Subject: Balance bike for our own range

Hello,

We run a chain of family shops and want our own balance bike for children of about two to five. The child sits, pushes along with the feet and stops with them too. We expect to sell 60,000 a year. It has to leave the factory at 25 euros or less, packed.

Riders weigh up to 30 kg, and we want that carried 1.5 times over wherever the child sits, right up to the saddle's nose. Parents carry the bike home, so 4 kg is the limit. It should be no longer than 950 mm and no wider than 400 mm, to go in a small car boot.

It must grow with the child. At its lowest the saddle should be 350 mm or less from the ground, and it should rise by at least 80 mm. The grips should start at 580 mm or lower and rise by at least 60 mm. A parent should do both with one ordinary tool, and take bar and saddle off with it too.

Small children jackknife the front wheel and fall on the bar. Please limit the steering to somewhere between 30 and 60 degrees each way. The limit must survive a 100 N pull at the end of one grip.

The bike lives outdoors, gets left in the rain and is ridden into kerbs. Nobody will maintain it. It will be tested as a toy to EN 71-1. In particular, we want no gap between 5 and 12 mm where a wheel runs past the bike, because that traps fingers.

Regards,
Purchasing, children's vehicles

---

## What a 30 kg child does to the bike

The rider weighs 294 N, so the frame is worked out for 441 N. Three positions matter:

- **Leaning back:** at worst the rear wheel takes everything, 220 N for each rear stay.
- **On the nose:** the load acts about 100 mm ahead of the seat post's top.
- **Pulling one grip:** 100 N at 180 mm from the steering axis is 18 N m. I use 20 N m.

A kerb blow comes on top and needs a test.

## A low frame, so the saddle can go down

A straight main tube from the head to the rear axle would cross the seat tube about 230 mm up. With room above it for weld and clamp, the lowest saddle would be near 340 mm, which nearly uses up the 350 mm allowed. The sunken post would also stick out about 70 mm below the tube, between the child's legs.

So the main tube falls steeply from the head, then bends level at axle height. The seat tube passes through it there, and two stays run back to the wheel. The saddle now spans 312 to 402 mm.

The wheels are 272 mm across on a 568 mm wheelbase, which makes 840 mm. Wheels of 400 mm would make 968 mm, over the limit.

## Choices that price and mass decide

| Question | Chosen | Alternative | Why it loses |
|---|---|---|---|
| Frame | S355 steel tube, main tube 38 x 1.2 | welded 6061 aluminium | Unless heat-treated again, its weld zones yield near 115 MPa. It needs about three times the wall, so it saves no mass and costs more |
| Tyre | EVA foam | solid rubber | 1.1 million mm³ at 1.1 g/cm³ is 1.2 kg each, 2.4 of the 4 kg |
| Tyre | EVA foam | air | Needs pumping and mending |
| Steering bearing | two acetal bushes | ball races | More pieces for a slow swing of 90 degrees |
| Height setting | friction clamp | pin through holes | Sets in steps, with play at the pin |

Bush pressure is low. On the nose, with the saddle at its lowest, 441 N puts 220 N on the front wheel, of which 68 N acts across the steerer. The bush lands are 66 mm apart, so the lower one takes 68 x 275 / 66 = 283 N. Over 25.4 x 8 mm that is 1.4 MPa, where about 7 is commonly allowed for acetal.

## Tubes that carry the child

- **Stays, 19 x 1.5:** 220 N x 234 mm to the weld is 52 N m. Over 335 mm³ that is 154 MPa, against 355.
- **Main tube, 38 x 1.2:** on the nose, 220 N x 345 mm is 76 N m at the seat tube. The hole there leaves about 350 mm³, so 217 MPa.
- **Seat post, 22.2 x 2:** 441 N x 100 mm over 589 mm³ is 75 MPa.
- **Saddle plate, 48 x 4:** 441 N x 89 mm over 128 mm³ is 307 MPa, if the whole moment crosses it at the post's edge.

At full height 58 mm of post and 63 mm of stem stay in their tubes. A turned ring on each shows that limit at the clamp.

## One clamp, used twice

Steerer and seat tube are both 25.4 mm tube, slit at the top and reamed to 22.4 for a 22.2 stem or post. The same aluminium clamp squeezes either, with an M6 screw and a 5 mm key. At 4 N m the screw pulls about 3.9 kN. Ideally that grips with 2π x 3.9 x 0.1 = 2.5 kN, well above 441 N.

A parent's key can reach 8 N m, which doubles the pull to 7.8 kN. That sets three walls:

- **Clamp, 4.25 mm:** the screw sits 18.5 mm from the tube's axis and the middle of the strap 14.9, so the strap carries 7.8 x 18.5 / 14.9 = 9.7 kN. Over 4.25 x 13.5 mm that is 169 MPa from the pull alone, against 240; a 2.25 mm strap would see 342. The ear under the screw's head is 9.5 mm thick and bends with 7.8 kN x 5.5 mm over 226 mm³, 190 MPa.
- **Stem, 4 mm:** with 1.5 mm left under its groove it would be near yield at 4 N m already, by estimate 335 of 355 MPa. The groove leaves 3 mm, and twice the pull on twice the wall gives 335 MPa at most.
- **Seat post, 2 mm:** screw and strap together press on it with 7.8 + 9.7 = 17.5 kN, half of it in each wall. 8.75 kN over 2 mm of wall and 13.5 mm of grip is 324 MPa, against 355; 1.4 mm would see 463.

Downward, the saddle plate stops on its clamp, and the stem stops on a ring in the steerer's foot.

## Stopping the jackknife

An outside stop between fork and frame would be a finger trap, so the stop sits inside the head set. A glass-filled nylon sleeve is keyed in the steerer's slits. Its two lugs meet two ribs in the upper bush at 45 degrees each way, and that bush is keyed into notches in the head tube. At 20 N m each lug presses with 20 / (2 x 0.016) = 625 N. The sleeve's flange covers the whole stop. Its front key also runs in the stem's groove and keeps the bar square.

In a wall of 1.5 mm the head tube's notches may yield locally from about 15 N m, below the 18 needed. The tube is therefore 34 x 2.5. By proportion its notches stand 15 x 2.5 / 1.5 = 25 N m, and the bush's keys in them are as thick as the wall.

## Wheels and finger gaps

The legs stand 84 mm apart inside. A cap closes each hub face 2 mm from the leg, and everything else on the wheel stays at least 15 mm away. Just above the axle the leg's sides slant away from the cap, and covers that followed them would leave a shallow gap of 5 to 7 mm, which can trap a finger. So the covers stay 2 mm from the cap until 27.5 mm from the axle, past its rim at 27.4. Behind their edges a hollow remains beside the leg. It narrows to about 5 mm at the edge of the cap's face and further below, so a 5 mm rod must be tried there.

Sealed 608 bearings sit 54 mm apart. Axle bolt, spacers, inner rings and legs clamp into one stack, and the hub's shoulders keep 0.3 mm from each bearing, so the bolt's force stays off the balls.

## Making 60,000 a year

| Pieces | Material | Process and what it asks |
|---|---|---|
| Main tube, stays, fork legs, crossbar | S355 | Bend; all but the crossbar are also pressed at one end and coped; radii of 2 diameters or more; left and right legs alike |
| Head tube, seat tube, steerer | S355 | Saw, weld, then bore or ream and slit, so that weld distortion is cut away |
| Stem, seat post | S355 | Saw and turn the mark; groove the stem, leaving 3 mm of its 4 mm wall |
| Saddle plate; crown and foot rings | S355; DC01 | Stamp |
| Clamp | 6061-T6 | Saw from extrusion, then machine; one constant section |
| Outer spacer; inner spacer | C10C; S355 | Cold-head; saw from tube |
| Wheel centre, hub caps, covers, bar plugs | PP | Injection mould; walls near 2 mm, draft |
| Head bushes; stop sleeve | acetal; PA6-GF30 | Injection mould |
| Saddle base; pad | PP-GF30; polyurethane foam | Mould the base, then foam the pad round it |
| Tyre; grip | EVA foam; TPE | Foam in a heated mould; injection mould |

Bearings, axle bolts, lock nuts and screws are bought in standard sizes. Tubes that slide get thin paint, the rest of the frame powder.

## Order of assembly

1. Weld, ream, slit and coat frame, fork, bar and post.
2. Stretch on the tyres. Fit bearings and inner spacer, then outer spacers and hub caps.
3. Slide the upper ball cover down the seat tube, close the lower one and screw them together.
4. Press in the head bushes. Bolt in the wheels and cover the axle ends.
5. Push the fork up through the head; add stop sleeve and clamp, then the handlebar with its plugs and grips.
6. Fit the seat clamp and the finished saddle.

## Check against the brief

The steerer and the clamp must still change in the model that follows, and release waits for both.

| Target | Verdict |
|---|---|
| 30 kg, 1.5 times over | To be tested: the tubes hold a steady load by the sums above, but weld fatigue is open, and the saddle base has no reserve beyond 1.5 times on the nose, so its keel must first be worked out for heat and creep |
| 4 kg | Met by estimate, 3.3 to 3.5 kg; to be weighed |
| 950 x 400 mm | Met: 840 x 360 |
| Saddle 350 mm or less, 80 mm rise | Met: 312 mm, 90 mm |
| Grips 580 mm or less, 60 mm rise | Met: about 522 mm to their top, 69 mm |
| One tool | A 5 mm hexagon key does it all, but not met in safety: the open clamp lets the fork drop |
| Steering 30 to 60 degrees | Met: 45 each way |
| 100 N at a grip | To be tested: the head tube's notches hold by the sum above, but margins in sleeve and bush are small, and their lugs and keys still need a sum |
| No gap of 5 to 12 mm at the wheels | To be tested: 2 mm, or 15 and more, but the hollow beside each leg comes close to 5 mm at the hub cap's edge; if the rod enters, the covers must fill it |
| Outdoors, no upkeep | To be tested: sealed bearings and foam tyres serve it; bush wear is open |
| Kerbs | To be tested: a stay's weld may yield locally under a hard blow with side load, which has to be calculated before release |
| EN 71-1 | To be tested |
| 25 euros | Not costed: pieces, welding, coating and packing must be priced; plain steel, bushes, one clamp for both places, and like wheels and legs serve it |

Trade-offs, and what they still need:

- Clamp, stem and seat post aren't yet shown to hold 8 N m. Closing the clamp by its 0.3 mm of play also bends its strap, by about 100 MPa, which takes 169 past 240: it needs less play or a stronger alloy. Stem and post come within a tenth of yield on an estimated pull, so that pull must be measured. Then all three must be tested at that torque.
- The stem's 4 mm wall is welded to 1 mm of crossbar, so the heat of that weld must be set on samples.
- Only the clamp holds the fork up, so the bar must be set with the bike on its wheels. Lifted with the clamp open, it drops fork and wheel: the steerer needs a hold of its own that doesn't depend on the clamp. A ring above the upper bush could be that, but its groove would lie in a slit wall of 1.5 mm right beside the clamp. Ring, groove and wall have to be worked out together.
- The bearing seats stay as moulded, so their fit needs checking on first samples.

design.py (build123d, millimetres) builds the pieces and their assembly, and ends with product, the parts list, where each made piece names the folder of its shop programs. Its other words: bodies: what moves as one, the first standing still; joins: how the copies of a body hold; joints: a tree, each at 0 in the pose drawn; holds_by: the pair that keeps a setting, or hand, or load; stops: copies that meet at the end of a range; rolls: how it runs on the floor; order: each copy with the way it comes from, and how far; show: about six seconds of the product at work; stands: false if it is held, hung or bolted down; comes_out: pulls right out; along: threaded on before the wire is fixed; carries: the load of its use; yearly: how many are made in a year; spec: the ratings, loads, sizes and flows of such a product.

FILE: design.py
"""Child's balance bike: welded steel frame, foam tyres, limited steering, saddle and handlebar set by clamps."""
from math import cos, pi, radians, sin, tan

from build123d import *


# Layout. Heights on the fork count along it from the front axle, those on the seat tube from the ball's centre.
TYRE_R, WHEELBASE, BALL_Y = 136, 568, 345
RAKE = 18  # of steerer and seat tube from upright
LOCK = 45  # steering to each side
BAR_AT, BAR_DROP, BAR_TRAVEL = 396, 5, 73
SADDLE_AT, SADDLE_TRAVEL, SADDLE_TILT = 164, 95, 10
MARK_R, MARK_DEPTH = 2, 0.25  # rings for the least insertion of stem and post

# Tubes
POST_D, POST_WALL, POST_L = 22.2, 2, 157  # standard 22.2 seat post, stem and handlebar
SOCKET_D, SOCKET_WALL = 25.4, 1.5  # steerer and seat tube, reamed to 22.4 after welding
SLIT_W, SLIT_L, SLIT_R = 6, 25, 2  # at the rear, and in the steerer's front
HEAD_D, HEAD_WALL, HEAD_FOOT, HEAD_L = 34, 2.5, 205, 74
NOTCH_W, NOTCH_L = 6, 12  # one in each side keys the upper bush
MAIN_D, MAIN_WALL, MAIN_AT, MAIN_SQUEEZE = 38, 1.2, 246, 20  # it narrows from this far before the head tube's axis
MAIN_R, MAIN_SLOPE, MAIN_TAIL = 100, 56, 24
COPE_EAR, WELD_PLAY = 3, 0.2  # the stem's ears end short of the crossbar's axis
FLARE = 1.2  # a tube that is pressed flat is round again so many diameters further on
SEAT_FOOT, SEAT_TOP = -27, 122
STEERER_FOOT, STEERER_TOP = 166, 304.5
STEM_WALL, GROOVE_R, GROOVE_DEPTH, GROOVE_END = 4, 3, 1, 55  # the groove is milled in a thick wall, not pressed in a thin one
BAR_WALL, BAR_R, BAR_SWEEP, BAR_STRAIGHT = 1, 400, 10, 106

# Fork legs and rear stays: straight from the axle, bend radius, bend angle
LEG_D, LEG_BEND = 16, (112, 75, 52)
STAY_D, STAY_BEND = 19, (192, 38, 55)
LEG_WALL, FLAT_X = 1.5, 42
FLAT_L, AXLE_HOLE = 24, 8.4

# Wheels
AXLE_D, AXLE_L = 8, 100
BEARING_D, BEARING_W, BEARING_X = 22, 7, 27  # standard 608-2RS sealed bearing
SPACER_D, SPACER_WALL, COLLAR_D, SPIGOT_L = 11, 1.3, 16, 1.5
SPACER_FLANGE_D, SPACER_FLANGE_T = 19, 1.7  # behind the hub cap
HUB_R, HUB_X, HUB_STEP_X = 28, 40, 27
HUB_PLAY = 0.3  # between each bearing and its shoulder, so that the axle's force stays off the balls
BOSS_R, CAP_WALL, CAP_SEAT, CAP_HOLE = 13.5, 2, 18, 17  # a hub cap sits on the bearing's boss
RIM_R, RIM_X, FLANGE_R, RIM_RIB = 97, 13, 106, 8
SPOKES, SPOKE_ROOT, SPOKE_TIP, SPOKE_X = 5, 22, 13, 20
TYRE_X, CROWN_R, SHOULDER_R = 22.5, 48, 7
TYRE_STRETCH, TYRE_SQUEEZE = 1.5, 0.5  # its tongue is this much too deep and too wide for the rim
TREADS, TREAD_DEPTH, PAD_LOBES = 18, 0.6, [(9, 10), (-5.5, 7.5)]  # each lobe's place across the tread, and radius
DASH_L, DASH_W, DASH_SLANT, DASH_PITCH = 15, 3, 6, (6.5, 23)

# Head set and clamps
BUSH_D, SKIRT_H, BOWL_H, SLEEVE_H = 39, 11, 10, 10.5
BUSH_L, BUSH_LAND, BUSH_FLANGE, BUSH_PLAY, END_PLAY = 13, 8, 3, 0.2, 0.2
LUGS, LUG_ANGLE, SLEEVE_WALL = 2, 45, 1.6  # opposite, so that bush and fork work either way round
LUG_CORE = 2.5  # hollows each lug from below, behind its key
RING_D, RING_T, FOOT_HOLE = 34, 2, 16
CLAMP_D, CLAMP_H = 34, 15
CLAMP_BORE, CLAMP_SLIT, LIP_BORE, LIP_H = 25.5, 3, 23.2, 1.5  # the lip lies over the tube's end, clear of the post when shut
CLAMP_SCREW_Y, CLAMP_SEAT_X, CLAMP_NUT_X, CLAMP_SPOT, CLAMP_HOLE = 18.5, 11, -13, 11, 6.6

# Plastic pieces
WALL, RIB, DRAFT, SEAT_DRAFT = 2.5, 1.8, 1, 0.55
PRESS, GRIP_STRETCH = 0.2, 1.4  # interference of bushes, bearings, caps and plugs, and of grips
GRIP_L, GRIP_DEPTH, GRIP_R, GRIP_COLLAR_R, GRIP_FLANGE_R, GRIP_RIBS = 78, 75, 14, 17.5, 20, 36
GRIP_RINGS, GRIP_PITCH, GRIP_GROOVE = 18, 3, 0.9
PLUG_T, PLUG_L = 2, 13  # in the crossbar's ends, under the grips
COVER_FOOT, COVER_TOP, COVER_WALL, COVER_SCREW_Z, COVER_SEAT = -17, 49, 2, 37, 1.3
BALL_R = 43
BALL_SCREWS, BALL_SEAT_Z, BALL_HOLE_R = [(-26, 17), (26, 17)], -3, 13
BALL_PILOT, BASE_PILOT, COVER_PILOT, SCREW_HOLE = 2.7, 2.9, 2.4, 4  # for tapping screws

# Saddle: y, half width, height over and depth under its widest line
SADDLE_ROWS = [(-135, 3, 3, 2), (-132, 10, 9, 5), (-125, 15.5, 14.5, 7.5), (-113, 18.5, 18.5, 9), (-95, 20, 21, 9.5), (-75, 22, 23, 10),
               (-55, 26.5, 25, 11.5), (-35, 35, 29, 14.5), (-15, 46, 34, 19), (5, 54, 40, 22), (22, 56, 44, 23), (38, 52, 44, 21),
               (51, 42, 38, 17), (60, 27, 26, 12), (64, 12, 12, 5), (65, 4, 4, 2)]
SADDLE_SECTION = [(0, -0.3), (0.28, -0.6), (0.6, -1), (0.88, -0.7), (1, 0), (0.9, 0.45), (0.56, 0.85), (0, 1)]  # as shares of these
DECK_OUTLINE, DECK_TOP = [(10.5, -122), (15, -59), (48, 5), (47, 36), (24, 56)], 10  # the base's deck lies buried in the foam
DECK_HOLE, DECK_HOLES = 8, [(0, -112), (34, 0), (37, 16), (34, 33), (12, 46)]  # and all but the first again on the left; the foam runs through them
KEEL_OUTLINE, KEEL_FOOT = [(7.5, -103), (10, -60), (25, -27), (25, 38)], -12  # the wall under the deck
KEEL_RISE, KEEL_BLEND, KEEL_NOSE_R, KEEL_ROOT_R = 6, 60, 7, 0.6  # its foot rises from waist to nose, and its sides sweep in without a kink
NOSE_RIB_X, NOSE_RIB_TIP, NOSE_RIB_FOOT = 6.2, -119, -4  # a rib on each side of the front hole carries the deck's tip
BOSS_FOOT, BASE_PILOT_L = -13, 12  # the plate stands so low that a key reaches the clamp's screw under the pad
PLATE_W, PLATE_L, PLATE_T, PLATE_CORNER, PLATE_VENT, PLATE_PITCH = 48, 58, 4, 7, 6, (30, 42)

# Worked out
SPACER_L = FLAT_X - BEARING_X - BEARING_W
HEAD_TOP = HEAD_FOOT + HEAD_L
SLEEVE_AT = HEAD_TOP + BUSH_FLANGE + END_PLAY
SLEEVE_HUB = BOWL_H - BUSH_FLANGE + END_PLAY
STEM_L = BAR_AT - BAR_DROP - STEERER_FOOT - RING_T
STEM_MARK = BAR_AT - BAR_DROP + BAR_TRAVEL - SLEEVE_AT - SLEEVE_H - CLAMP_H
BOSS_X = BEARING_X + BEARING_W
GROOVE_Y = GROOVE_DEPTH - GROOVE_R - POST_D / 2
POST_MITRE = RAKE - SADDLE_TILT
SADDLE_DROP = SADDLE_AT - SEAT_TOP - LIP_H - CLAMP_D / 2 * tan(radians(POST_MITRE))
POST_MARK = SADDLE_AT - SADDLE_DROP + SADDLE_TRAVEL - SEAT_TOP - LIP_H
MAIN_RISE = (MAIN_AT * cos(radians(RAKE)) - MAIN_R * (1 - cos(radians(MAIN_SLOPE)))) / sin(radians(MAIN_SLOPE))
MAIN_LEVEL = BALL_Y + MAIN_TAIL - MAIN_AT * sin(radians(RAKE)) - MAIN_RISE * cos(radians(MAIN_SLOPE)) - MAIN_R * sin(radians(MAIN_SLOPE))
LEAN = Rot(-RAKE, 0, 0)
UP = (Align.CENTER, Align.CENTER, Align.MIN)
DOWN = (Align.CENTER, Align.CENTER, Align.MAX)


def tube(d, wall, length):
    with BuildPart() as part:
        Cylinder(d / 2, length, align=UP)
        Hole(d / 2 - wall)
    return part.part


def bent(start, heading, toward, first, radius, angle, last, d, wall=0):
    """A tube with one bend between two straights; without a wall, the room that it takes."""
    with BuildPart() as part:
        with BuildLine(Plane(start, x_dir=heading, z_dir=Vector(heading).cross(Vector(toward)))) as path:
            arc = JernArc(Line((0, 0), (first, 0)) @ 1, (1, 0), radius, angle)
            PolarLine(arc @ 1, last, angle)
        with BuildSketch(Plane(start, z_dir=heading)):
            Circle(d / 2)
            if wall:
                Circle(d / 2 - wall, mode=Mode.SUBTRACT)
        sweep(path=path.line)
    return part.part


def turned(points, rounds=()):
    """A body turned about z from (r, z) corners; rounds: (corner's number, radius)."""
    with BuildPart() as part:
        with BuildSketch(Plane.XZ) as outline:
            Polygon(*points, align=None)
            for corner, radius in rounds:
                fillet(outline.vertices().sort_by_distance((*points[corner], 0))[0], radius)
        revolve(axis=Axis.Z)
    return part.part


def draft(depth):
    """What a moulded seat gains in radius over that depth."""
    return depth * tan(radians(SEAT_DRAFT))


def sector(inner, outer, angle):
    with BuildSketch() as sketch:
        Circle(outer)
        Circle(inner, mode=Mode.SUBTRACT)
        Polygon((0, 0), *[Vector(2 * outer, 0).rotate(Axis.Z, a) for a in (-angle / 2, 0, angle / 2)], align=None, mode=Mode.INTERSECT)
    return sketch.sketch


# Frame and fork

def make_head_tube():
    with BuildPart() as part:
        add(tube(HEAD_D, HEAD_WALL, HEAD_L))
        with BuildSketch(Plane.YZ), Locations((0, HEAD_L)):
            RectangleRounded(NOTCH_W, 2 * NOTCH_L, SLIT_R)
        extrude(amount=HEAD_D, both=True, mode=Mode.SUBTRACT)
    return part.part


def flat_width(d, wall=LEG_WALL):
    return pi * (d - wall) / 2 + wall


def make_main_tube():
    """Its front end is squeezed narrower than the head tube, so that the cope closes all round."""
    head = Plane(Pos(0, -BALL_Y, 0) * LEAN).offset(MAIN_AT)
    end = Plane(head.origin, x_dir=(1, 0, 0), z_dir=Vector(0, -1, 0).rotate(Axis.X, -MAIN_SLOPE)).offset(-MAIN_SQUEEZE)
    with BuildPart() as part:
        for inset, mode in ((0, Mode.ADD), (MAIN_WALL - 0.01, Mode.SUBTRACT)):
            with BuildSketch(end):
                SlotOverall(MAIN_D + 0.1 - 2 * inset, MAIN_D - 0.1 - 2 * inset, rotation=90)
            with BuildSketch(end.offset(FLARE * MAIN_D)):
                SlotOverall(flat_width(MAIN_D, MAIN_WALL) - 2 * inset, 2 * (MAIN_WALL - inset), rotation=90)
            loft(mode=mode)
        add(bent((0, MAIN_TAIL, 0), (0, -1, 0), (0, 0, 1), MAIN_LEVEL, MAIN_R, MAIN_SLOPE, MAIN_RISE - MAIN_SQUEEZE, MAIN_D, MAIN_WALL))
        with BuildSketch(head):
            Circle(HEAD_D / 2)
            Rectangle(2 * MAIN_D, 2 * MAIN_D, align=(Align.CENTER, Align.MAX))
        with BuildSketch(Plane(LEAN)):
            Circle((SOCKET_D + WELD_PLAY) / 2)
        extrude(amount=1.5 * MAIN_D, both=True, mode=Mode.SUBTRACT)
    return part.part


def slit_tube(length, both):
    """Slit at the rear, or at front and rear."""
    with BuildPart() as part:
        add(tube(SOCKET_D, SOCKET_WALL, length))
        with BuildSketch(Plane.XZ), Locations((0, length)):
            RectangleRounded(SLIT_W, 2 * SLIT_L, SLIT_R)
        extrude(amount=-SOCKET_D, both=both, mode=Mode.SUBTRACT)
    return part.part


def make_seat_tube():
    return slit_tube(SEAT_TOP - SEAT_FOOT, both=False)


def make_steerer():
    return slit_tube(STEERER_TOP - STEERER_FOOT, both=True)


def leg_reach(d, radius, angle):
    """The straight from a leg's bend to the middle plane."""
    return (FLAT_X + d / 2 - radius * (1 - cos(radians(angle)))) / sin(radians(angle))


def leg(d, straight, radius, angle, host_d):
    """The axle goes along x through the origin; that end is pressed flat to the wheel's side, the other coped to a tube of host_d."""
    round_at = FLAT_L / 2 + FLARE * d
    with BuildPart() as part:
        for inset, mode in ((0, Mode.ADD), (LEG_WALL - 0.01, Mode.SUBTRACT)):
            with BuildSketch(Plane.XY.offset(FLAT_L / 2)), Locations((LEG_WALL - d / 2, 0)):
                SlotOverall(flat_width(d) - 2 * inset, 2 * (LEG_WALL - inset), rotation=90)
            with BuildSketch(Plane.XY.offset(round_at)):
                Circle(d / 2 - inset)
            loft(mode=mode)
        with BuildSketch(), Locations((LEG_WALL - d / 2, 0)):
            SlotOverall(flat_width(d), 2 * LEG_WALL, rotation=90)
        extrude(amount=FLAT_L / 2, both=True)
        add(bent((0, 0, round_at), (0, 0, 1), (-1, 0, 0), straight - round_at, radius, angle, leg_reach(d, radius, angle), d, LEG_WALL))
        for z, hole, side in ((0, AXLE_HOLE, -1), (COVER_SCREW_Z, COVER_PILOT, 1)):
            with BuildSketch(Plane.YZ), Locations((0, z)):
                Circle(hole / 2)
            extrude(amount=side * d, mode=Mode.SUBTRACT)
        with Locations((-FLAT_X - d / 2, 0, 0)):
            Cylinder(host_d / 2, 2 * straight, align=UP, mode=Mode.SUBTRACT)
    return part.part


def make_fork_leg():
    return leg(LEG_D, *LEG_BEND, SOCKET_D)


def make_rear_stay():
    return leg(STAY_D, *STAY_BEND, MAIN_D)


def make_crown_ring():
    return tube(RING_D, (RING_D - SOCKET_D - WELD_PLAY) / 2, RING_T)


def make_foot_ring():
    """Welded into the steerer's foot, it is the stem's lower stop."""
    d = SOCKET_D - 2 * SOCKET_WALL - WELD_PLAY
    return tube(d, (d - FOOT_HOLE) / 2, RING_T)


# Head set

def bush(flange, rounds):
    """A sleeve with a straight land, under a flange of these corners which stands clear of the steerer and its slits.
    The bore is moulded wider by what pressing it in takes away."""
    bore, seat = (SOCKET_D + BUSH_PLAY + PRESS) / 2, (HEAD_D + PRESS) / 2 - HEAD_WALL
    return turned([(HEAD_D / 2 + 0.5, 0), *flange, (bore + 0.5, BUSH_FLANGE), (bore, 0), (bore, -BUSH_LAND), (bore + 0.15, -BUSH_L),
                   (seat - 0.5, -BUSH_L), (seat, -BUSH_LAND), (seat, 0)], rounds)


def make_lower_bush():
    """Its flange bears on the crown ring."""
    r = BUSH_D / 2
    return bush([(r - 0.2, 2), (r, SKIRT_H), (r - 1.7, SKIRT_H), (r - 2, BUSH_FLANGE)], [(1, 1.5), (2, 0.5)])


def make_upper_bush():
    """A bowl with a stop rib over each of its two keys, which lie in the head tube's notches."""
    r = BUSH_D / 2
    with BuildPart() as part:
        add(bush([(r - 0.2, 2), (r, BOWL_H), (r - 1.7, BOWL_H), (r - 1.9, BUSH_FLANGE)], [(1, 4), (2, 1)]))
        with BuildSketch(Plane.XY.offset(BUSH_FLANGE)), PolarLocations(0, LUGS):
            add(sector(SOCKET_D / 2 + SLEEVE_WALL + 0.6, r - 1.2, 360 / LUGS - 2 * LOCK - LUG_ANGLE))
        extrude(amount=BOWL_H - BUSH_FLANGE - 0.4, taper=DRAFT)
        with BuildSketch(Plane.XY.offset(0.5)):
            Circle(HEAD_D / 2)
            Circle(HEAD_D / 2 - HEAD_WALL - 0.8, mode=Mode.SUBTRACT)
            Rectangle(2 * HEAD_D, NOTCH_W - 0.15, mode=Mode.INTERSECT)
        extrude(amount=SLIT_R - NOTCH_L - 0.5, taper=SEAT_DRAFT)
    return part.part


def make_stop_sleeve():
    """Two keys lie in the steerer's slits, the front one also in the stem's groove; a lug backs each key and meets the stop ribs."""
    r, bore = BUSH_D / 2, SOCKET_D / 2 + 0.1
    with BuildPart() as part:
        add(turned([(bore, 0), (bore + SLEEVE_WALL, 0), (bore + SLEEVE_WALL + 0.1, SLEEVE_HUB), (r - 0.5, SLEEVE_HUB), (r - 0.55, SLEEVE_HUB + 1.5),
                    (CLAMP_D / 2 + 1, SLEEVE_H), (bore + 0.1, SLEEVE_H)], [(4, 1.2)]))
        with BuildSketch(Plane.XY.offset(SLEEVE_HUB)), PolarLocations(0, LUGS, 180 / LUGS):
            add(sector(bore + 1, r - 2.3, LUG_ANGLE))
        extrude(amount=0.3 - SLEEVE_HUB, taper=DRAFT)
        with BuildSketch():
            Rectangle(SLIT_W - 0.2, 2 * bore + 1)
            with BuildSketch(mode=Mode.SUBTRACT):
                Circle(POST_D / 2 + 0.2)
                with Locations((0, GROOVE_Y)):
                    Circle(GROOVE_R - 0.2, mode=Mode.SUBTRACT)
        extrude(amount=SLEEVE_H, taper=0.6)
        with BuildSketch(), PolarLocations(bore + SLEEVE_WALL, LUGS, 180 / LUGS):
            Circle(LUG_CORE / 2)
        extrude(amount=SLEEVE_HUB, taper=DRAFT, mode=Mode.SUBTRACT)
    return part.part


def clamp_section():
    with BuildSketch() as section:
        Circle(CLAMP_D / 2)
        with Locations((CLAMP_NUT_X, 0)):
            RectangleRounded(CLAMP_SEAT_X + 0.5 - CLAMP_NUT_X, CLAMP_SCREW_Y + 6.5, 2, align=(Align.MIN, Align.MIN))
        fillet(section.vertices().filter_by_position(Axis.Y, 5, CLAMP_D / 2), 1.5)
        Circle(LIP_BORE / 2, mode=Mode.SUBTRACT)
    return section.sketch


def make_clamp():
    with BuildPart() as part:
        extrude(clamp_section(), CLAMP_H / 2, both=True)
        with Locations((0, 0, CLAMP_H / 2 - LIP_H)):
            Cylinder(CLAMP_BORE / 2, CLAMP_H, align=DOWN, mode=Mode.SUBTRACT)
        Box(CLAMP_SLIT, CLAMP_D, CLAMP_D, align=(Align.CENTER, Align.MIN, Align.CENTER), mode=Mode.SUBTRACT)
        for x, d in ((CLAMP_SEAT_X, CLAMP_SPOT), (0, CLAMP_HOLE), (CLAMP_NUT_X - 1, 6)):  # spot face, clearance hole, M6 thread
            with BuildSketch(Plane.YZ.offset(x)), Locations((CLAMP_SCREW_Y, 0)):
                Circle(d / 2)
            extrude(amount=CLAMP_D, mode=Mode.SUBTRACT)
    return part.part


# Handlebar

def insertion_mark(under_top):
    """A ring all round, which shows at the clamp when stem or post stands highest."""
    with BuildPart() as part, Locations((0, 0, -under_top)):
        Torus(POST_D / 2 + MARK_R - MARK_DEPTH, MARK_R)  # turned, not rolled
    return part.part


def make_stem():
    """The crossbar's axis goes along x through the origin."""
    with BuildPart() as part:
        with Locations((0, 0, -STEM_L)):
            add(tube(POST_D, STEM_WALL, STEM_L - COPE_EAR))
        with Locations((0, 0, WELD_PLAY / 2)):
            Cylinder((POST_D + WELD_PLAY) / 2, 2 * POST_D, rotation=(0, 90, 0), mode=Mode.SUBTRACT)
        with Locations((0, GROOVE_Y, -GROOVE_END - GROOVE_R)):
            Cylinder(GROOVE_R, STEM_L, align=DOWN, mode=Mode.SUBTRACT)
            Sphere(GROOVE_R, mode=Mode.SUBTRACT)
        add(insertion_mark(STEM_MARK), mode=Mode.SUBTRACT)
    return part.part


def bar_end(side):
    """The crossbar's end, with z pointing out of it."""
    return Pos(0, BAR_R, 0) * Rot(0, 0, side * BAR_SWEEP) * Pos(side * BAR_STRAIGHT, -BAR_R, 0) * Rot(0, side * 90, 0)


def make_crossbar():
    end = Plane(bar_end(-1))
    return bent(end.origin, -end.z_dir, end.y_dir, BAR_STRAIGHT, BAR_R, 2 * BAR_SWEEP, BAR_STRAIGHT, POST_D, BAR_WALL)


def make_bar_plug():
    """Its round-edged disc keeps the tube's edge from cutting through the grip in a fall."""
    r, seat = POST_D / 2, (POST_D + PRESS) / 2 - BAR_WALL
    root, tip = seat + draft(PLUG_L / 2), seat - draft(PLUG_L / 2)
    return turned([(0, PLUG_T), (r - 0.1, PLUG_T), (r, 0), (root, 0), (tip, 1.5 - PLUG_L), (tip - 0.6, -PLUG_L), (root - RIB + 0.2, -PLUG_L), (root - RIB, 0), (0, 0)],
                  [(1, 1.5), (7, 0.8)])

def make_grip():
    """Fine rings and flutes cross on its barrel."""
    bore, neck = (POST_D - GRIP_STRETCH) / 2, GRIP_R - 1
    with BuildPart() as part:
        with BuildSketch(Plane.XZ) as outline:
            with BuildLine():
                Polyline((0, GRIP_L), (0, GRIP_DEPTH), (bore, GRIP_DEPTH), (bore, 0), (GRIP_COLLAR_R, 0), (GRIP_COLLAR_R, 3.5), (GRIP_R, 4), (GRIP_R, 6), (neck, 6.5))
                barrel = ThreePointArc((neck, 6.5), (GRIP_R, GRIP_L / 2), (neck, GRIP_L - 7))
                Polyline((neck, GRIP_L - 7), (GRIP_FLANGE_R, GRIP_L - 6.5), (GRIP_FLANGE_R, GRIP_L - 2.5))
                RadiusArc((GRIP_FLANGE_R, GRIP_L - 2.5), (0, GRIP_L), -80)
            make_face()
            fillet(outline.vertices().filter_by_position(Axis.X, GRIP_R + 1, 2 * GRIP_R), 1.6)
            with Locations(*[barrel @ (0.5 + (n - (GRIP_RINGS - 1) / 2) * GRIP_PITCH / barrel.length) for n in range(GRIP_RINGS)]):
                Rectangle(GRIP_GROOVE, GRIP_GROOVE, mode=Mode.SUBTRACT)
        revolve(axis=Axis.Z)
        with BuildPart(mode=Mode.PRIVATE) as flute:
            with BuildSketch(Plane.XZ):
                with BuildLine():
                    floor = ThreePointArc((GRIP_R - 0.6, 12), (GRIP_R - 0.4, GRIP_L / 2), (GRIP_R - 0.6, GRIP_L - 12))
                    Polyline(floor @ 1, (GRIP_R + 1, GRIP_L / 2), floor @ 0)
                make_face()
            extrude(amount=GRIP_GROOVE / 2, both=True)
        with PolarLocations(0, GRIP_RIBS, 180 / GRIP_RIBS):
            add(flute.part, mode=Mode.SUBTRACT)
    return part.part


# Saddle

def make_seat_post():
    with BuildPart() as part:
        with Locations((0, 0, -POST_L)):
            add(tube(POST_D, POST_WALL, POST_L + POST_D))
        split(bisect_by=Plane(Rot(POST_MITRE, 0, 0)), keep=Keep.BOTTOM)
        add(insertion_mark(POST_MARK), mode=Mode.SUBTRACT)
    return part.part


def make_saddle_plate():
    with BuildPart() as part:
        with BuildSketch():
            RectangleRounded(PLATE_W, PLATE_L, PLATE_CORNER)
            Circle(PLATE_VENT / 2, mode=Mode.SUBTRACT)
            with GridLocations(*PLATE_PITCH, 2, 2):
                Circle(SCREW_HOLE / 2, mode=Mode.SUBTRACT)
        extrude(amount=PLATE_T)
    return part.part

def both_sides(points):
    return [*points, *[(-x, y) for x, y in reversed(points) if x]]


def keel_outline():
    with BuildSketch(Plane.XY.offset(KEEL_FOOT)) as outline:
        Polygon(*both_sides(KEEL_OUTLINE), align=None)
        fillet(outline.vertices().group_by(Axis.Y)[0], KEEL_NOSE_R)
        fillet(outline.vertices().group_by(Axis.Y)[-1], 12)
        fillet(outline.vertices().filter_by_position(Axis.Y, KEEL_OUTLINE[1][1], KEEL_OUTLINE[2][1]), KEEL_BLEND)
    return outline.sketch


def boss_cores():
    """They hollow the screws' bosses from above."""
    floor = BOSS_FOOT + BASE_PILOT_L + 2
    with BuildPart() as part, Locations((0, 0, floor)), GridLocations(*PLATE_PITCH, 2, 2):
        Cone(1.9, 2.1, DECK_TOP - floor, align=UP)
    return part.part


def base_block():
    """The saddle base's deck and nose ribs, and its keel as a solid."""
    ceiling, nose = DECK_TOP - WALL, KEEL_OUTLINE[0][1]
    with BuildPart() as part:
        with BuildSketch(Plane.XY.offset(ceiling)) as deck:
            Polygon(*both_sides(DECK_OUTLINE), align=None)
            fillet(deck.vertices().group_by(Axis.Y)[0], 10)
            fillet(deck.vertices().filter_by_position(Axis.Y, DECK_OUTLINE[1][1], DECK_OUTLINE[-1][1]), 25)
            with Locations(*both_sides(DECK_HOLES)):
                Circle(DECK_HOLE / 2, mode=Mode.SUBTRACT)
        extrude(amount=WALL)
        fillet(part.faces().sort_by(Axis.Z)[-1].outer_wire().edges(), 1.5)
        extrude(keel_outline(), ceiling - KEEL_FOOT, taper=-DRAFT)
        fillet(part.faces().filter_by(Plane.XY).sort_by(Axis.Z)[1].inner_wires().sort_by(SortBy.LENGTH)[-1].edges(), KEEL_ROOT_R)
        for side in (-1, 1):
            for z, tip, width in ((ceiling, NOSE_RIB_TIP, RIB + 0.3), (NOSE_RIB_FOOT, nose, RIB)):
                with BuildSketch(Plane.XY.offset(z)), Locations((side * NOSE_RIB_X, tip)):
                    Rectangle(width, nose + KEEL_NOSE_R - tip, align=(Align.CENTER, Align.MIN))
            loft()
        add(boss_cores(), mode=Mode.SUBTRACT)
    return part.part


def make_saddle_base():
    """A wide deck on a ribbed keel, with four bosses for the plate."""
    ceiling, nose, waist = DECK_TOP - WALL, KEEL_OUTLINE[0][1], KEEL_OUTLINE[1][1]
    with BuildPart() as part:
        add(base_block())
        with BuildSketch(Plane.XY.offset(KEEL_FOOT)):
            offset(keel_outline(), -WALL)
            Rectangle(RIB, -2 * nose, mode=Mode.SUBTRACT)
            with GridLocations(0, PLATE_PITCH[1], 1, 2):
                Rectangle(2 * PLATE_W, RIB, mode=Mode.SUBTRACT)
        extrude(amount=ceiling - KEEL_FOOT, taper=0.6, mode=Mode.SUBTRACT)
        with BuildSketch(Plane.YZ):
            Polygon((nose - 1, KEEL_FOOT), (waist, KEEL_FOOT), (nose - 1, KEEL_FOOT + KEEL_RISE), align=None)
        extrude(amount=PLATE_W, both=True, mode=Mode.SUBTRACT)
        with Locations((0, 0, BOSS_FOOT)), GridLocations(*PLATE_PITCH, 2, 2):
            Cone(3.6, 3.85, ceiling - BOSS_FOOT, align=UP)
            Cone(BASE_PILOT / 2 + 0.07, BASE_PILOT / 2 - 0.07, BASE_PILOT_L, align=UP, mode=Mode.SUBTRACT)
        add(boss_cores(), mode=Mode.SUBTRACT)
    return part.part


def make_saddle_pad():
    """The foam closes under the base's deck all round and runs through its holes, and that holds it on."""
    with BuildPart() as part:
        for y, half, top, depth in SADDLE_ROWS:
            with BuildSketch(Plane.XZ.offset(-y)):
                with BuildLine():
                    Spline(*both_sides([(x * half, z * (top if z > 0 else depth)) for x, z in SADDLE_SECTION]), periodic=True)
                make_face()
        loft()
        extrude(keel_outline(), 2 * BOSS_FOOT, taper=-2, mode=Mode.SUBTRACT)
        add(base_block(), mode=Mode.SUBTRACT)
    return part.part


# Wheels

def make_wheel_centre():
    """One side is built and mirrored: a ribbed hub round the bearing boss, H-section spokes, and the rim's channel."""
    seat, web = (BEARING_D - PRESS) / 2, WALL / 2
    shoulder, cap_at = BEARING_X - HUB_PLAY, HUB_X - CAP_WALL - CAP_SEAT
    root, tip = HUB_R - 3, RIM_R - 1.5
    with BuildPart() as spoke:
        with BuildSketch():
            Polygon((root, -SPOKE_ROOT / 2), (tip, -SPOKE_TIP / 2), (tip, SPOKE_TIP / 2), (root, SPOKE_ROOT / 2), align=None)
        extrude(amount=web)
        for side in (-1, 1):
            with BuildSketch():
                Polygon(*[(r, side * width / 2 + edge) for r, width, edge in
                          ((root - 2, SPOKE_ROOT, -web), (tip, SPOKE_TIP, -web), (tip, SPOKE_TIP, web), (root - 2, SPOKE_ROOT, web))], align=None)
            extrude(amount=SPOKE_X + 1, taper=0.6)
        add(turned([(HUB_R - 2, 0), (RIM_R, 0), (RIM_R, RIM_X + 1.5), (HUB_R - 2, SPOKE_X)]), mode=Mode.INTERSECT)
        with BuildSketch(), Locations(((seat + HUB_R) / 2, 0)):
            Rectangle(HUB_R - seat - 3, 2.2)
        extrude(amount=cap_at - 1, taper=0.6)
    with BuildPart() as part:
        add(turned([(SPACER_D / 2 + 0.5, 0), (HUB_R + 0.5, 0), (HUB_R + 0.2, HUB_STEP_X), (HUB_R - 3.1, HUB_STEP_X), (HUB_R - 3.4, web),
                    (BOSS_R + draft(BOSS_X - web), web), (BOSS_R + draft(1), BOSS_X - 1), (BOSS_R - 0.4, BOSS_X), (seat + 0.3, BOSS_X), (seat, BOSS_X - 0.6),
                    (seat, shoulder), (seat - 1, shoulder), (seat - 1.3, web), (SPACER_D / 2 + 0.6, web)], [(2, 0.6), (4, 1)]))
        add(turned([(RIM_R - RIM_RIB, 0), (RIM_R, 0), (RIM_R, RIM_X), (FLANGE_R, RIM_X + 1), (FLANGE_R, RIM_X + 3.2), (RIM_R - 2.8, RIM_X + 3.2),
                    (RIM_R - 3.1, web), (RIM_R - RIM_RIB + 0.1, web)], [(5, 1.5), (6, 1)]))
        with PolarLocations(0, SPOKES):
            add(spoke.part)
        mirror(about=Plane.XY)
    return part.part


def make_hub_cap():
    """It shuts the hub's pockets against fingers and keeps the outer spacer in; its sleeve locks on the boss's slim cone, and the leg beside it keeps it from coming off."""
    r, inside, mouth = HUB_R - 0.6, HUB_X - CAP_WALL, HUB_X - CAP_WALL - CAP_SEAT
    bore, wide = [BOSS_R - PRESS / 2 + draft(BOSS_X - x) for x in (inside, mouth)]
    return turned([(CAP_HOLE / 2, HUB_X), (r - 0.2, HUB_X), (r, HUB_STEP_X), (r - CAP_WALL + 0.2, HUB_STEP_X), (r - CAP_WALL, inside),
                   (bore + 1.6, inside), (wide + 1.2, mouth), (wide, mouth), (bore, inside), (CAP_HOLE / 2, inside)], [(1, 3), (4, 1), (5, 0.5), (7, 0.5)])


def make_tyre():
    """Its tongue fills the rim's channel; shallow pads and pairs of dashes take turns round the tread."""
    shoulder, pitch = TYRE_R - TYRE_X ** 2 / (2 * CROWN_R), 360 / TREADS
    tongue = [(r - TYRE_STRETCH, z + TYRE_SQUEEZE) for r, z in ((RIM_R, RIM_X), (FLANGE_R, RIM_X + 1), (FLANGE_R, RIM_X + 3.5))]
    side = [*tongue, (FLANGE_R + SHOULDER_R, TYRE_X), (shoulder, TYRE_X)]
    with BuildPart() as tread:
        for n in range(TREADS):
            hand = (-1) ** n
            with BuildSketch(Plane.YZ.rotated((0, 0, (n + 0.5) * pitch)).offset(TYRE_R + 1)):
                for across, radius in PAD_LOBES:
                    with Locations((0, hand * across)):
                        Circle(radius)
            with BuildSketch(Plane.YZ.rotated((0, 0, n * pitch)).offset(TYRE_R + 1)), GridLocations(*DASH_PITCH, 2, 2):
                SlotOverall(DASH_L, DASH_W, rotation=90 + hand * DASH_SLANT)
        extrude(amount=-7)
        with BuildSketch(Plane.XZ):
            with BuildLine():
                floor = CenterArc((TYRE_R - TREAD_DEPTH - CROWN_R, 0), CROWN_R, -30, 60)
                Line(floor @ 0, floor @ 1)
            make_face()
        revolve(axis=Axis.Z, mode=Mode.SUBTRACT)
    with BuildPart() as part:
        with BuildSketch(Plane.XZ) as outline:
            with BuildLine():
                Polyline(*[(r, -z) for r, z in reversed(side)], *side)
                ThreePointArc((shoulder, TYRE_X), (TYRE_R, 0), (shoulder, -TYRE_X))
            make_face()
            fillet(outline.vertices().filter_by_position(Axis.X, FLANGE_R + 1, TYRE_R), SHOULDER_R)
        revolve(axis=Axis.Z)
        add(tread.part, mode=Mode.SUBTRACT)
    return part.part


def make_inner_spacer():
    return tube(SPACER_D, SPACER_WALL, 2 * BEARING_X)


def make_outer_spacer():
    """Its spigot touches only the bearing's inner ring; its flange is wider than the hub cap's hole, so it stays in a wheel that is taken out."""
    bore, spigot, flange, collar, back = AXLE_HOLE / 2, SPACER_D / 2, SPACER_FLANGE_D / 2, COLLAR_D / 2, SPIGOT_L + SPACER_FLANGE_T
    return turned([(bore, 0), (spigot, 0), (spigot, SPIGOT_L), (flange, SPIGOT_L), (flange, back), (collar, back), (collar, SPACER_L), (bore, SPACER_L)],
                  [(1, 0.2), (2, 0.3), (3, 0.5), (4, 0.5), (5, 0.3), (6, 0.5)])


# Covers

def cover_body(d, inset=0):
    """An axle cover for a tube of d as a solid, or with inset the room inside it."""
    foot = (Pos(0, 0, COVER_FOOT + inset) * Rot(0, -DRAFT, 0), flat_width(d) / 2 + 5.8, 4.5)
    top = (Pos(0, 0, COVER_TOP + 1), d / 2 + COVER_WALL + 0.4, d / 2 + COVER_WALL - 0.1)
    with BuildPart() as part:
        for place, half, corner in (foot, top):
            with BuildSketch(Plane(place)) as section:
                with Locations((COVER_WALL - inset - d / 2, 0)):
                    Trapezoid(2 * (half - inset) + 0.5, 2 * d, 90 - DRAFT, rotation=-90)
                fillet(section.vertices().group_by(Axis.X)[-1], corner - inset)
        loft()
        fillet(part.faces().sort_by(Axis.Z)[0].edges().filter_by_position(Axis.X, -d, d), 4 - inset)
    return part.part


def cover_rim(d):
    """All that lies on the wheel's side of an axle cover's rim."""
    face, far = d / 2 + COVER_WALL + 2, 2 * COVER_TOP  # the rim stays level with the leg's inner face until it is past the hub cap
    with BuildPart() as part:
        with BuildSketch(Plane.XZ) as outline:
            Polygon((-far, -far), (-d / 2, -far), (-d / 2, HUB_R + 3), (-1.5, COVER_TOP - 8),
                    (face, COVER_TOP + 1), (face, far), (-far, far), align=None)
            fillet(outline.vertices().filter_by_position(Axis.Y, 0, COVER_TOP), 10)
        extrude(amount=far, both=True)
    return part.part


def axle_cover(d):
    with BuildPart() as part:
        add(cover_body(d))
        add([cover_body(d, COVER_WALL), cover_rim(d)], mode=Mode.SUBTRACT)
        with Locations(Plane.YZ.offset(d / 2 + COVER_WALL)), Locations((0, COVER_SCREW_Z)):
            CounterBoreHole(1.7, 3, COVER_WALL - COVER_SEAT)
    return part.part


def make_fork_cover():
    return axle_cover(LEG_D)


def make_stay_cover():
    return axle_cover(STAY_D)


def frame_room():
    """What the main tube and the stays take of the ball, about its centre."""
    with BuildPart() as part:
        with BuildSketch(Plane.XZ):
            Circle(MAIN_D / 2 + 0.1)
        extrude(amount=2 * BALL_R)
        for side in (-1, 1):
            add(bent((side * (FLAT_X + STAY_D / 2), WHEELBASE - BALL_Y, 0), (0, -1, 0), (-side, 0, 0), *STAY_BEND, 8, STAY_D + 1.6))
    return part.part


def ball_half(boss_r):
    with BuildPart() as part:
        with Locations(*BALL_SCREWS):
            Cone(boss_r, boss_r + 0.5, BALL_R, align=UP)
        Sphere(BALL_R - 1, mode=Mode.INTERSECT)
        add(Sphere(BALL_R, 0, 90, align=None, mode=Mode.PRIVATE) - Sphere(BALL_R - WALL, mode=Mode.PRIVATE))
        add(frame_room(), mode=Mode.SUBTRACT)
    return part.part


def make_upper_ball_cover():
    with BuildPart() as part:
        add(ball_half(3.4))
        with Locations(*BALL_SCREWS):
            Cone(BALL_PILOT / 2 + 0.1, BALL_PILOT / 2 - 0.15, 0.6 * BALL_R, align=UP, mode=Mode.SUBTRACT)
        with Locations((0, (BALL_R - WALL) * sin(radians(RAKE)), BALL_R / 2)):  # for the seat tube
            Cone(BALL_HOLE_R, BALL_HOLE_R + 0.8, BALL_R / 2, align=UP, mode=Mode.SUBTRACT)
    return part.part


def make_lower_ball_cover():
    """Built like the upper one and turned over, with wells for the screws and a drain."""
    with BuildPart() as part:
        add(ball_half(5.3))
        with Locations(*[(x, y, -BALL_SEAT_Z) for x, y in BALL_SCREWS]):
            Cone(3.7, 4.3, BALL_R, align=UP, mode=Mode.SUBTRACT)
            Cylinder(SCREW_HOLE / 2, 10, mode=Mode.SUBTRACT)
        Hole(2)
    return part.part


# Bought parts

def make_screw(d, length, head_d, head_h, socket=0):
    """A cap screw with its socket, or a pan-head tapping screw."""
    with BuildPart() as part:
        point = (0.6, 0.6) if socket else (0.4 * d, 0.8 * d)
        add(turned([(0, -length), (d / 2 - point[0], -length), (d / 2, point[1] - length), (d / 2, 0), (head_d / 2, 0), (head_d / 2, head_h), (0, head_h)],
                   [(5, 0.6 if socket else head_h / 2)]))
        with BuildSketch(Plane.XY.offset(head_h)):
            if socket:
                RegularPolygon(socket / 2, 6, major_radius=False)
            else:
                Rectangle(d, 0.6)
                Rectangle(0.6, d)
        extrude(amount=-0.55 * head_h, mode=Mode.SUBTRACT)
    return part.part


def make_axle():
    with BuildPart() as part:
        with BuildSketch():
            RegularPolygon(6.5, 6, major_radius=False)
        extrude(amount=5.3)
        Cylinder(AXLE_D / 2, AXLE_L, align=DOWN)
        chamfer(part.edges().sort_by(Axis.Z)[0], 0.6)
    return part.part


def make_axle_nut():
    with BuildPart() as part:
        with BuildSketch():
            RegularPolygon(6.5, 6, major_radius=False)
        extrude(amount=6.8)
        Cone(6.4, 5.8, 9.2, align=UP)
        Hole(AXLE_D / 2)
    return part.part


if __name__ == "__main__":
    front, ball, rear = Pos(0, 0, TYRE_R), Pos(0, BALL_Y, TYRE_R), Pos(0, WHEELBASE, TYRE_R)
    head, seat = front * LEAN, ball * LEAN
    bar = head * Pos(0, 0, BAR_AT)
    plate = seat * Pos(0, 0, SADDLE_AT) * Rot(POST_MITRE, 0, 0)
    saddle = plate * Pos(0, 0, PLATE_T - BOSS_FOOT)
    legs = [head * Rot(0, 0, turn) * Pos(FLAT_X + LEG_D / 2, 0, 0) for turn in (0, 180)]
    stays = [rear * Rot(90, 0, turn) * Pos(FLAT_X + STAY_D / 2, 0, 0) for turn in (0, 180)]
    hubs = [axle * Rot(0, 90, 0) for axle in (front, rear)]
    hub_ends = [hub * Rot(turn, 0, 0) for hub in hubs for turn in (0, 180)]
    clamps = [head * Pos(0, 0, SLEEVE_AT + SLEEVE_H + CLAMP_H / 2), seat * Pos(0, 0, SEAT_TOP + LIP_H - CLAMP_H / 2)]
    outward, over, bolt_x = Rot(0, 90, 0), Rot(0, 180, 0), FLAT_X + 2 * LEG_WALL

    fork_leg, rear_stay, fork_cover, stay_cover = make_fork_leg(), make_rear_stay(), make_fork_cover(), make_stay_cover()
    clamp, grip, plug, cap = make_clamp(), make_grip(), make_bar_plug(), make_hub_cap()
    centre, tyre, inner_spacer, outer_spacer = make_wheel_centre(), make_tyre(), make_inner_spacer(), make_outer_spacer()
    inner_ring, outer_ring, axle, nut = tube(12.5, 2.25, BEARING_W), tube(BEARING_D, 4.5, BEARING_W), make_axle(), make_axle_nut()
    clamp_screw, screw, cover_screw = make_screw(6, 20, 10, 6, socket=5), make_screw(3.5, 13, 6.6, 2.9), make_screw(2.9, 9.5, 5.5, 2.4)

    assembly = Compound(children=[
        ball * make_main_tube(),  # Main tube-1
        head * Pos(0, 0, HEAD_FOOT) * make_head_tube(),  # Head tube-1
        seat * Pos(0, 0, SEAT_FOOT) * make_seat_tube(),  # Seat tube-1
        *[place * rear_stay for place in stays],  # Rear stay
        ball * make_upper_ball_cover(),  # Upper ball cover-1
        ball * over * make_lower_ball_cover(),  # Lower ball cover-1
        *[ball * Pos(x, y, BALL_SEAT_Z) * over * screw for x, y in BALL_SCREWS],  # Ball screw
        head * Pos(0, 0, HEAD_FOOT) * over * make_lower_bush(),  # Lower bush-1
        head * Pos(0, 0, HEAD_TOP) * make_upper_bush(),  # Upper bush-1
        head * Pos(0, 0, STEERER_FOOT) * make_steerer(),  # Steerer-1
        head * Pos(0, 0, HEAD_FOOT - BUSH_FLANGE - RING_T) * make_crown_ring(),  # Crown ring-1
        *[place * fork_leg for place in legs],  # Fork leg
        head * Pos(0, 0, STEERER_FOOT) * make_foot_ring(),  # Foot ring-1
        head * Pos(0, 0, SLEEVE_AT) * make_stop_sleeve(),  # Stop sleeve-1
        *[place * clamp for place in clamps],  # Clamp
        *[place * Pos(CLAMP_SEAT_X, CLAMP_SCREW_Y, 0) * outward * clamp_screw for place in clamps],  # Clamp screw
        bar * make_stem(),  # Stem-1
        bar * make_crossbar(),  # Crossbar-1
        *[bar * bar_end(side) * plug for side in (1, -1)],  # Bar plug
        *[bar * bar_end(side) * Pos(0, 0, PLUG_T - GRIP_DEPTH) * grip for side in (1, -1)],  # Grip
        seat * Pos(0, 0, SADDLE_AT) * make_seat_post(),  # Seat post-1
        plate * make_saddle_plate(),  # Saddle plate-1
        saddle * make_saddle_base(),  # Saddle base-1
        saddle * make_saddle_pad(),  # Saddle pad-1
        *[plate * hole * over * screw for hole in GridLocations(*PLATE_PITCH, 2, 2)],  # Saddle screw
        *[hub * centre for hub in hubs],  # Wheel centre
        *[hub * Rot(0, 0, 180 / TREADS) * tyre for hub in hubs],  # Tyre
        *[end * Pos(0, 0, BEARING_X) * outer_ring for end in hub_ends],  # Bearing outer ring
        *[end * Pos(0, 0, BEARING_X) * inner_ring for end in hub_ends],  # Bearing inner ring
        *[end * cap for end in hub_ends],  # Hub cap
        *[hub * Pos(0, 0, -BEARING_X) * inner_spacer for hub in hubs],  # Inner spacer
        *[end * Pos(0, 0, BEARING_X + BEARING_W) * outer_spacer for end in hub_ends],  # Outer spacer
        *[end * Pos(0, 0, bolt_x) * axle for end in hub_ends[::2]],  # Axle
        *[end * Pos(0, 0, bolt_x) * nut for end in hub_ends[1::2]],  # Axle nut
        *[place * fork_cover for place in legs],  # Fork cover
        *[place * stay_cover for place in stays],  # Stay cover
        *[place * Pos(d / 2 + COVER_SEAT, 0, COVER_SCREW_Z) * outward * cover_screw for d, places in ((LEG_D, legs), (STAY_D, stays)) for place in places],  # Cover screw
    ])


def made(material, finish, *names):
    return {name: {"folder": name.lower().replace(" ", "_"), "material": material, "finish": finish} for name in names}


def copies(name, *numbers):
    return [f"{name}-{n}" for n in numbers]


def put(names, way, travel):
    return {"put": names, "from": way, "travel": travel}


STEEL, BLUE, BLACK, TAN = "structural steel S355", "#466584", "#232228", "#bb745a"
RIGHT, LEFT, BELOW = [1, 0, 0], [-1, 0, 0], [0, 0, -1]
UPWARD = [0, sin(radians(RAKE)), cos(radians(RAKE))]
DOWNWARD = [-v for v in UPWARD]
OVER_SADDLE = [0, sin(radians(SADDLE_TILT)), cos(radians(SADDLE_TILT))]
UNDER_SADDLE = [-v for v in OVER_SADDLE]
FRONT_AXLE, BALL_CENTRE, REAR_AXLE = [0, 0, TYRE_R], [0, BALL_Y, TYRE_R], [0, WHEELBASE, TYRE_R]


def wheel_parts(n):
    return [f"Wheel centre-{n}", f"Tyre-{n}", *copies("Bearing outer ring", 2 * n - 1, 2 * n), *copies("Hub cap", 2 * n - 1, 2 * n)]


def wheel_steps(n, cover, way):
    """Builds wheel n, bolts it between its legs and covers the axle's ends."""
    right, left = 2 * n - 1, 2 * n
    return [{"group": f"wheel {n}", "steps": [
                {"put": [f"Wheel centre-{n}"]}, put([f"Tyre-{n}"], RIGHT, 70),
                put([f"Bearing outer ring-{left}", f"Bearing inner ring-{left}"], LEFT, 20), put([f"Inner spacer-{n}"], RIGHT, 80),
                put([f"Bearing outer ring-{right}", f"Bearing inner ring-{right}"], RIGHT, 20),
                put([f"Outer spacer-{right}"], RIGHT, 15), put([f"Hub cap-{right}"], RIGHT, 25),
                put([f"Outer spacer-{left}"], LEFT, 15), put([f"Hub cap-{left}"], LEFT, 25)]},
            put([f"@wheel {n}"], way, 180), put([f"Axle-{n}"], RIGHT, 120), put([f"Axle nut-{n}"], LEFT, 25),
            put([f"{cover}-1"], RIGHT, 30), put([f"Cover screw-{right}"], RIGHT, 20),
            put([f"{cover}-2"], LEFT, 30), put([f"Cover screw-{left}"], LEFT, 20)]


product = {
    "name": "Child's balance bike",
    "yearly": 60000,

    "pieces": {
        **made(STEEL, f"{BLUE} paint", "Main tube", "Head tube", "Seat tube", "Rear stay", "Steerer", "Fork leg"),
        **made(STEEL, f"{BLACK} paint", "Stem", "Crossbar", "Seat post", "Saddle plate"),
        **made("steel DC01", f"{BLUE} paint", "Crown ring", "Foot ring"),
        **made("aluminium 6061-T6", f"{BLACK} paint", "Clamp"),
        **made("acetal (POM)", f"{BLACK} plastic", "Lower bush", "Upper bush"),
        **made("PA6-GF30", f"{BLACK} plastic", "Stop sleeve"),
        **made("PP", f"{BLACK} plastic", "Wheel centre", "Hub cap", "Bar plug", "Upper ball cover", "Lower ball cover"),
        **made("PP-GF30", f"{BLACK} plastic", "Saddle base"),
        **made("PP", f"{BLUE} plastic", "Fork cover", "Stay cover"),
        **made("TPE", f"{TAN} plastic", "Grip"),
        **made("foam", f"{TAN} plastic", "Saddle pad"),  # self-skinning polyurethane
        **made("foam", f"{BLACK} plastic", "Tyre"),  # closed-cell EVA
        **made(STEEL, "zinc steel", "Inner spacer"),
        **made("cold-heading steel C10C", "blackened steel", "Outer spacer"),  # black zinc plate
        "Bearing outer ring": {"bought": "BEARING 608"},
        "Bearing inner ring": {"bought": "BEARING 608"},
        "Axle": {"bought": "hexagon bolt ISO 4014 M8 x 100, class 8.8", "finish": "zinc steel", "material": "bolt steel 23MnB4", "grams": 45,
                 "threads": [{"male": True, "d": AXLE_D, "pitch": 1.25, "from": [0, 0, 22 - AXLE_L], "to": [0, 0, -AXLE_L]}]},
        "Axle nut": {"bought": "ISO7040 M8"},  # tightened to 12 N m
        "Clamp screw": {"bought": "ISO4762 M6x20", "finish": "black zinc flake"},  # tightened to 4 N m
        "Ball screw": {"bought": "TAPPING 3.5x13"},
        "Saddle screw": {"bought": "TAPPING 3.5x13"},
        "Cover screw": {"bought": "TAPPING 2.9x9.5", "finish": "black zinc flake"},
    },
    "bodies": {
        "frame": ["Main tube-1"],
        "fork": ["Steerer-1", "Crown ring-1", "Foot ring-1", "Stop sleeve-1", "Clamp-1", "Clamp screw-1", "Axle-1", "Axle nut-1", "Inner spacer-1",
                 *[copy for name in ("Fork leg", "Bearing inner ring", "Outer spacer", "Fork cover", "Cover screw") for copy in copies(name, 1, 2)]],
        "handlebar": ["Stem-1", "Crossbar-1", "Bar plug-1", "Bar plug-2", "Grip-1", "Grip-2"],
        "saddle": ["Seat post-1", "Saddle plate-1", "Saddle base-1", "Saddle pad-1", *copies("Saddle screw", 1, 2, 3, 4)],
        "front wheel": wheel_parts(1),
        "rear wheel": wheel_parts(2),
    },
    "joins": [
        *[["Main tube-1", copy, "weld"] for copy in ("Head tube-1", "Seat tube-1", "Rear stay-1", "Rear stay-2")],  # all welds are MIG; their beads are left out
        *[["Steerer-1", copy, "weld"] for copy in ("Crown ring-1", "Foot ring-1", "Fork leg-1", "Fork leg-2")],
        ["Stem-1", "Crossbar-1", "weld"], ["Seat post-1", "Saddle plate-1", "weld"],
        *[[copy, "Head tube-1", "press"] for copy in ("Lower bush-1", "Upper bush-1")],
        ["Clamp-1", "Steerer-1", "clamp"], ["Clamp-2", "Seat tube-1", "clamp"],
        ["Saddle pad-1", "Saddle base-1", "overmould"],
        *[[copy, "Crossbar-1", "press"] for name in ("Bar plug", "Grip") for copy in copies(name, 1, 2)],
        *[[copy, f"Wheel centre-{n}", "press"] for n in (1, 2) for copy in wheel_parts(n)[1:]],  # tyres, like grips, are stretched on
    ],
    "joints": [
        {"name": "steer", "type": "hinge", "on": "frame", "moves": "fork", "at": FRONT_AXLE, "axis": UPWARD, "range": [-LOCK, LOCK], "holds_by": "hand"},
        {"name": "bar height", "type": "slide", "on": "fork", "moves": "handlebar", "at": FRONT_AXLE, "axis": UPWARD, "range": [-BAR_DROP, BAR_TRAVEL - BAR_DROP],
         "comes_out": True, "holds_by": ["Steerer-1", "Stem-1"]},  # Clamp-1 squeezes the slit steerer onto the stem; the range ends at the stem's mark
        {"name": "saddle height", "type": "slide", "on": "frame", "moves": "saddle", "at": BALL_CENTRE, "axis": UPWARD,
         "range": [-SADDLE_DROP, SADDLE_TRAVEL - SADDLE_DROP], "comes_out": True, "holds_by": ["Seat tube-1", "Seat post-1"]},  # likewise by Clamp-2
        {"name": "front wheel", "type": "hinge", "on": "fork", "moves": "front wheel", "at": FRONT_AXLE, "axis": RIGHT},
        {"name": "rear wheel", "type": "hinge", "on": "frame", "moves": "rear wheel", "at": REAR_AXLE, "axis": RIGHT},
    ],
    "stops": [
        *[{"joint": "steer", "at": at, "between": ["Stop sleeve-1", "Upper bush-1"]} for at in (-LOCK, LOCK)],
        {"joint": "bar height", "at": -BAR_DROP, "between": ["Stem-1", "Foot ring-1"]},
        {"joint": "saddle height", "at": -SADDLE_DROP, "between": ["Saddle plate-1", "Clamp-2"]},
    ],
    "rolls": {"along": [0, -1, 0], "wheels": [["front wheel", "Tyre-1"], ["rear wheel", "Tyre-2"]]},
    "order": [
        {"put": ["Main tube-1"]}, put(["Head tube-1"], [0, -1, 0], 50), put(["Seat tube-1"], UPWARD, 70),
        put(["Rear stay-1"], RIGHT, 40), put(["Rear stay-2"], LEFT, 40),
        put(["Upper ball cover-1"], UPWARD, 160), put(["Lower ball cover-1"], BELOW, 50), put(copies("Ball screw", 1, 2), BELOW, 50),
        put(["Lower bush-1"], DOWNWARD, 30), put(["Upper bush-1"], UPWARD, 30), *wheel_steps(2, "Stay cover", BELOW),
        {"group": "fork", "steps": [
            {"put": ["Steerer-1"]}, put(["Crown ring-1"], UPWARD, 120), put(["Fork leg-1"], RIGHT, 30), put(["Fork leg-2"], LEFT, 30),
            put(["Foot ring-1"], DOWNWARD, 20), *wheel_steps(1, "Fork cover", DOWNWARD)]},
        put(["@fork"], DOWNWARD, 130), put(["Stop sleeve-1"], UPWARD, 40), put(["Clamp-1"], UPWARD, 30),
        {"group": "handlebar", "steps": [
            {"put": ["Stem-1"]}, put(["Crossbar-1"], UPWARD, 30),
            *[put([f"{name}-{n}"], Plane(bar_end(side)).z_dir.rotate(Axis.X, -RAKE), 90) for name in ("Bar plug", "Grip") for n, side in ((1, 1), (2, -1))]]},
        put(["@handlebar"], UPWARD, 150), put(["Clamp screw-1"], RIGHT, 30), put(["Clamp-2"], UPWARD, 30),
        {"group": "saddle top", "steps": [{"put": ["Saddle base-1"]}, put(["Saddle pad-1"], OVER_SADDLE, 50)]},  # foamed on in its mould
        {"group": "saddle", "steps": [
            {"put": ["Seat post-1"]}, put(["Saddle plate-1"], UPWARD, 20), put(["@saddle top"], OVER_SADDLE, 50),
            put(copies("Saddle screw", 1, 2, 3, 4), UNDER_SADDLE, 25)]},
        put(["@saddle"], UPWARD, 140), put(["Clamp screw-2"], RIGHT, 30),
    ],
    "show": [
        {"move": {"saddle height": 55, "bar height": 65}, "seconds": 1}, {"move": {"steer": 40}, "seconds": 0.7}, {"move": {"steer": -40}, "seconds": 1.1},
        {"move": {"steer": 0}, "seconds": 0.6}, {"move": {"roll": 600}, "seconds": 2}, {"move": {"saddle height": 0, "bar height": 0}, "seconds": 0.8},
    ],
    "carries": [{"on": ["Saddle pad-1"], "newtons": 350}],
    "stands": False,  # it has no stand: the rider holds it up
    "spec": {"size": [840, 360, None], "grams": 3350, "use": "bicycle, toy, outdoor",
             "loads": [{"joint": "steer", "newton_metres": 20},  # a hand's full force on one grip, against the stop
                       {"on": "Saddle pad-1", "newtons": 300, "way": BELOW, "at": [0, 295, 344]}]},  # on the saddle's nose
}
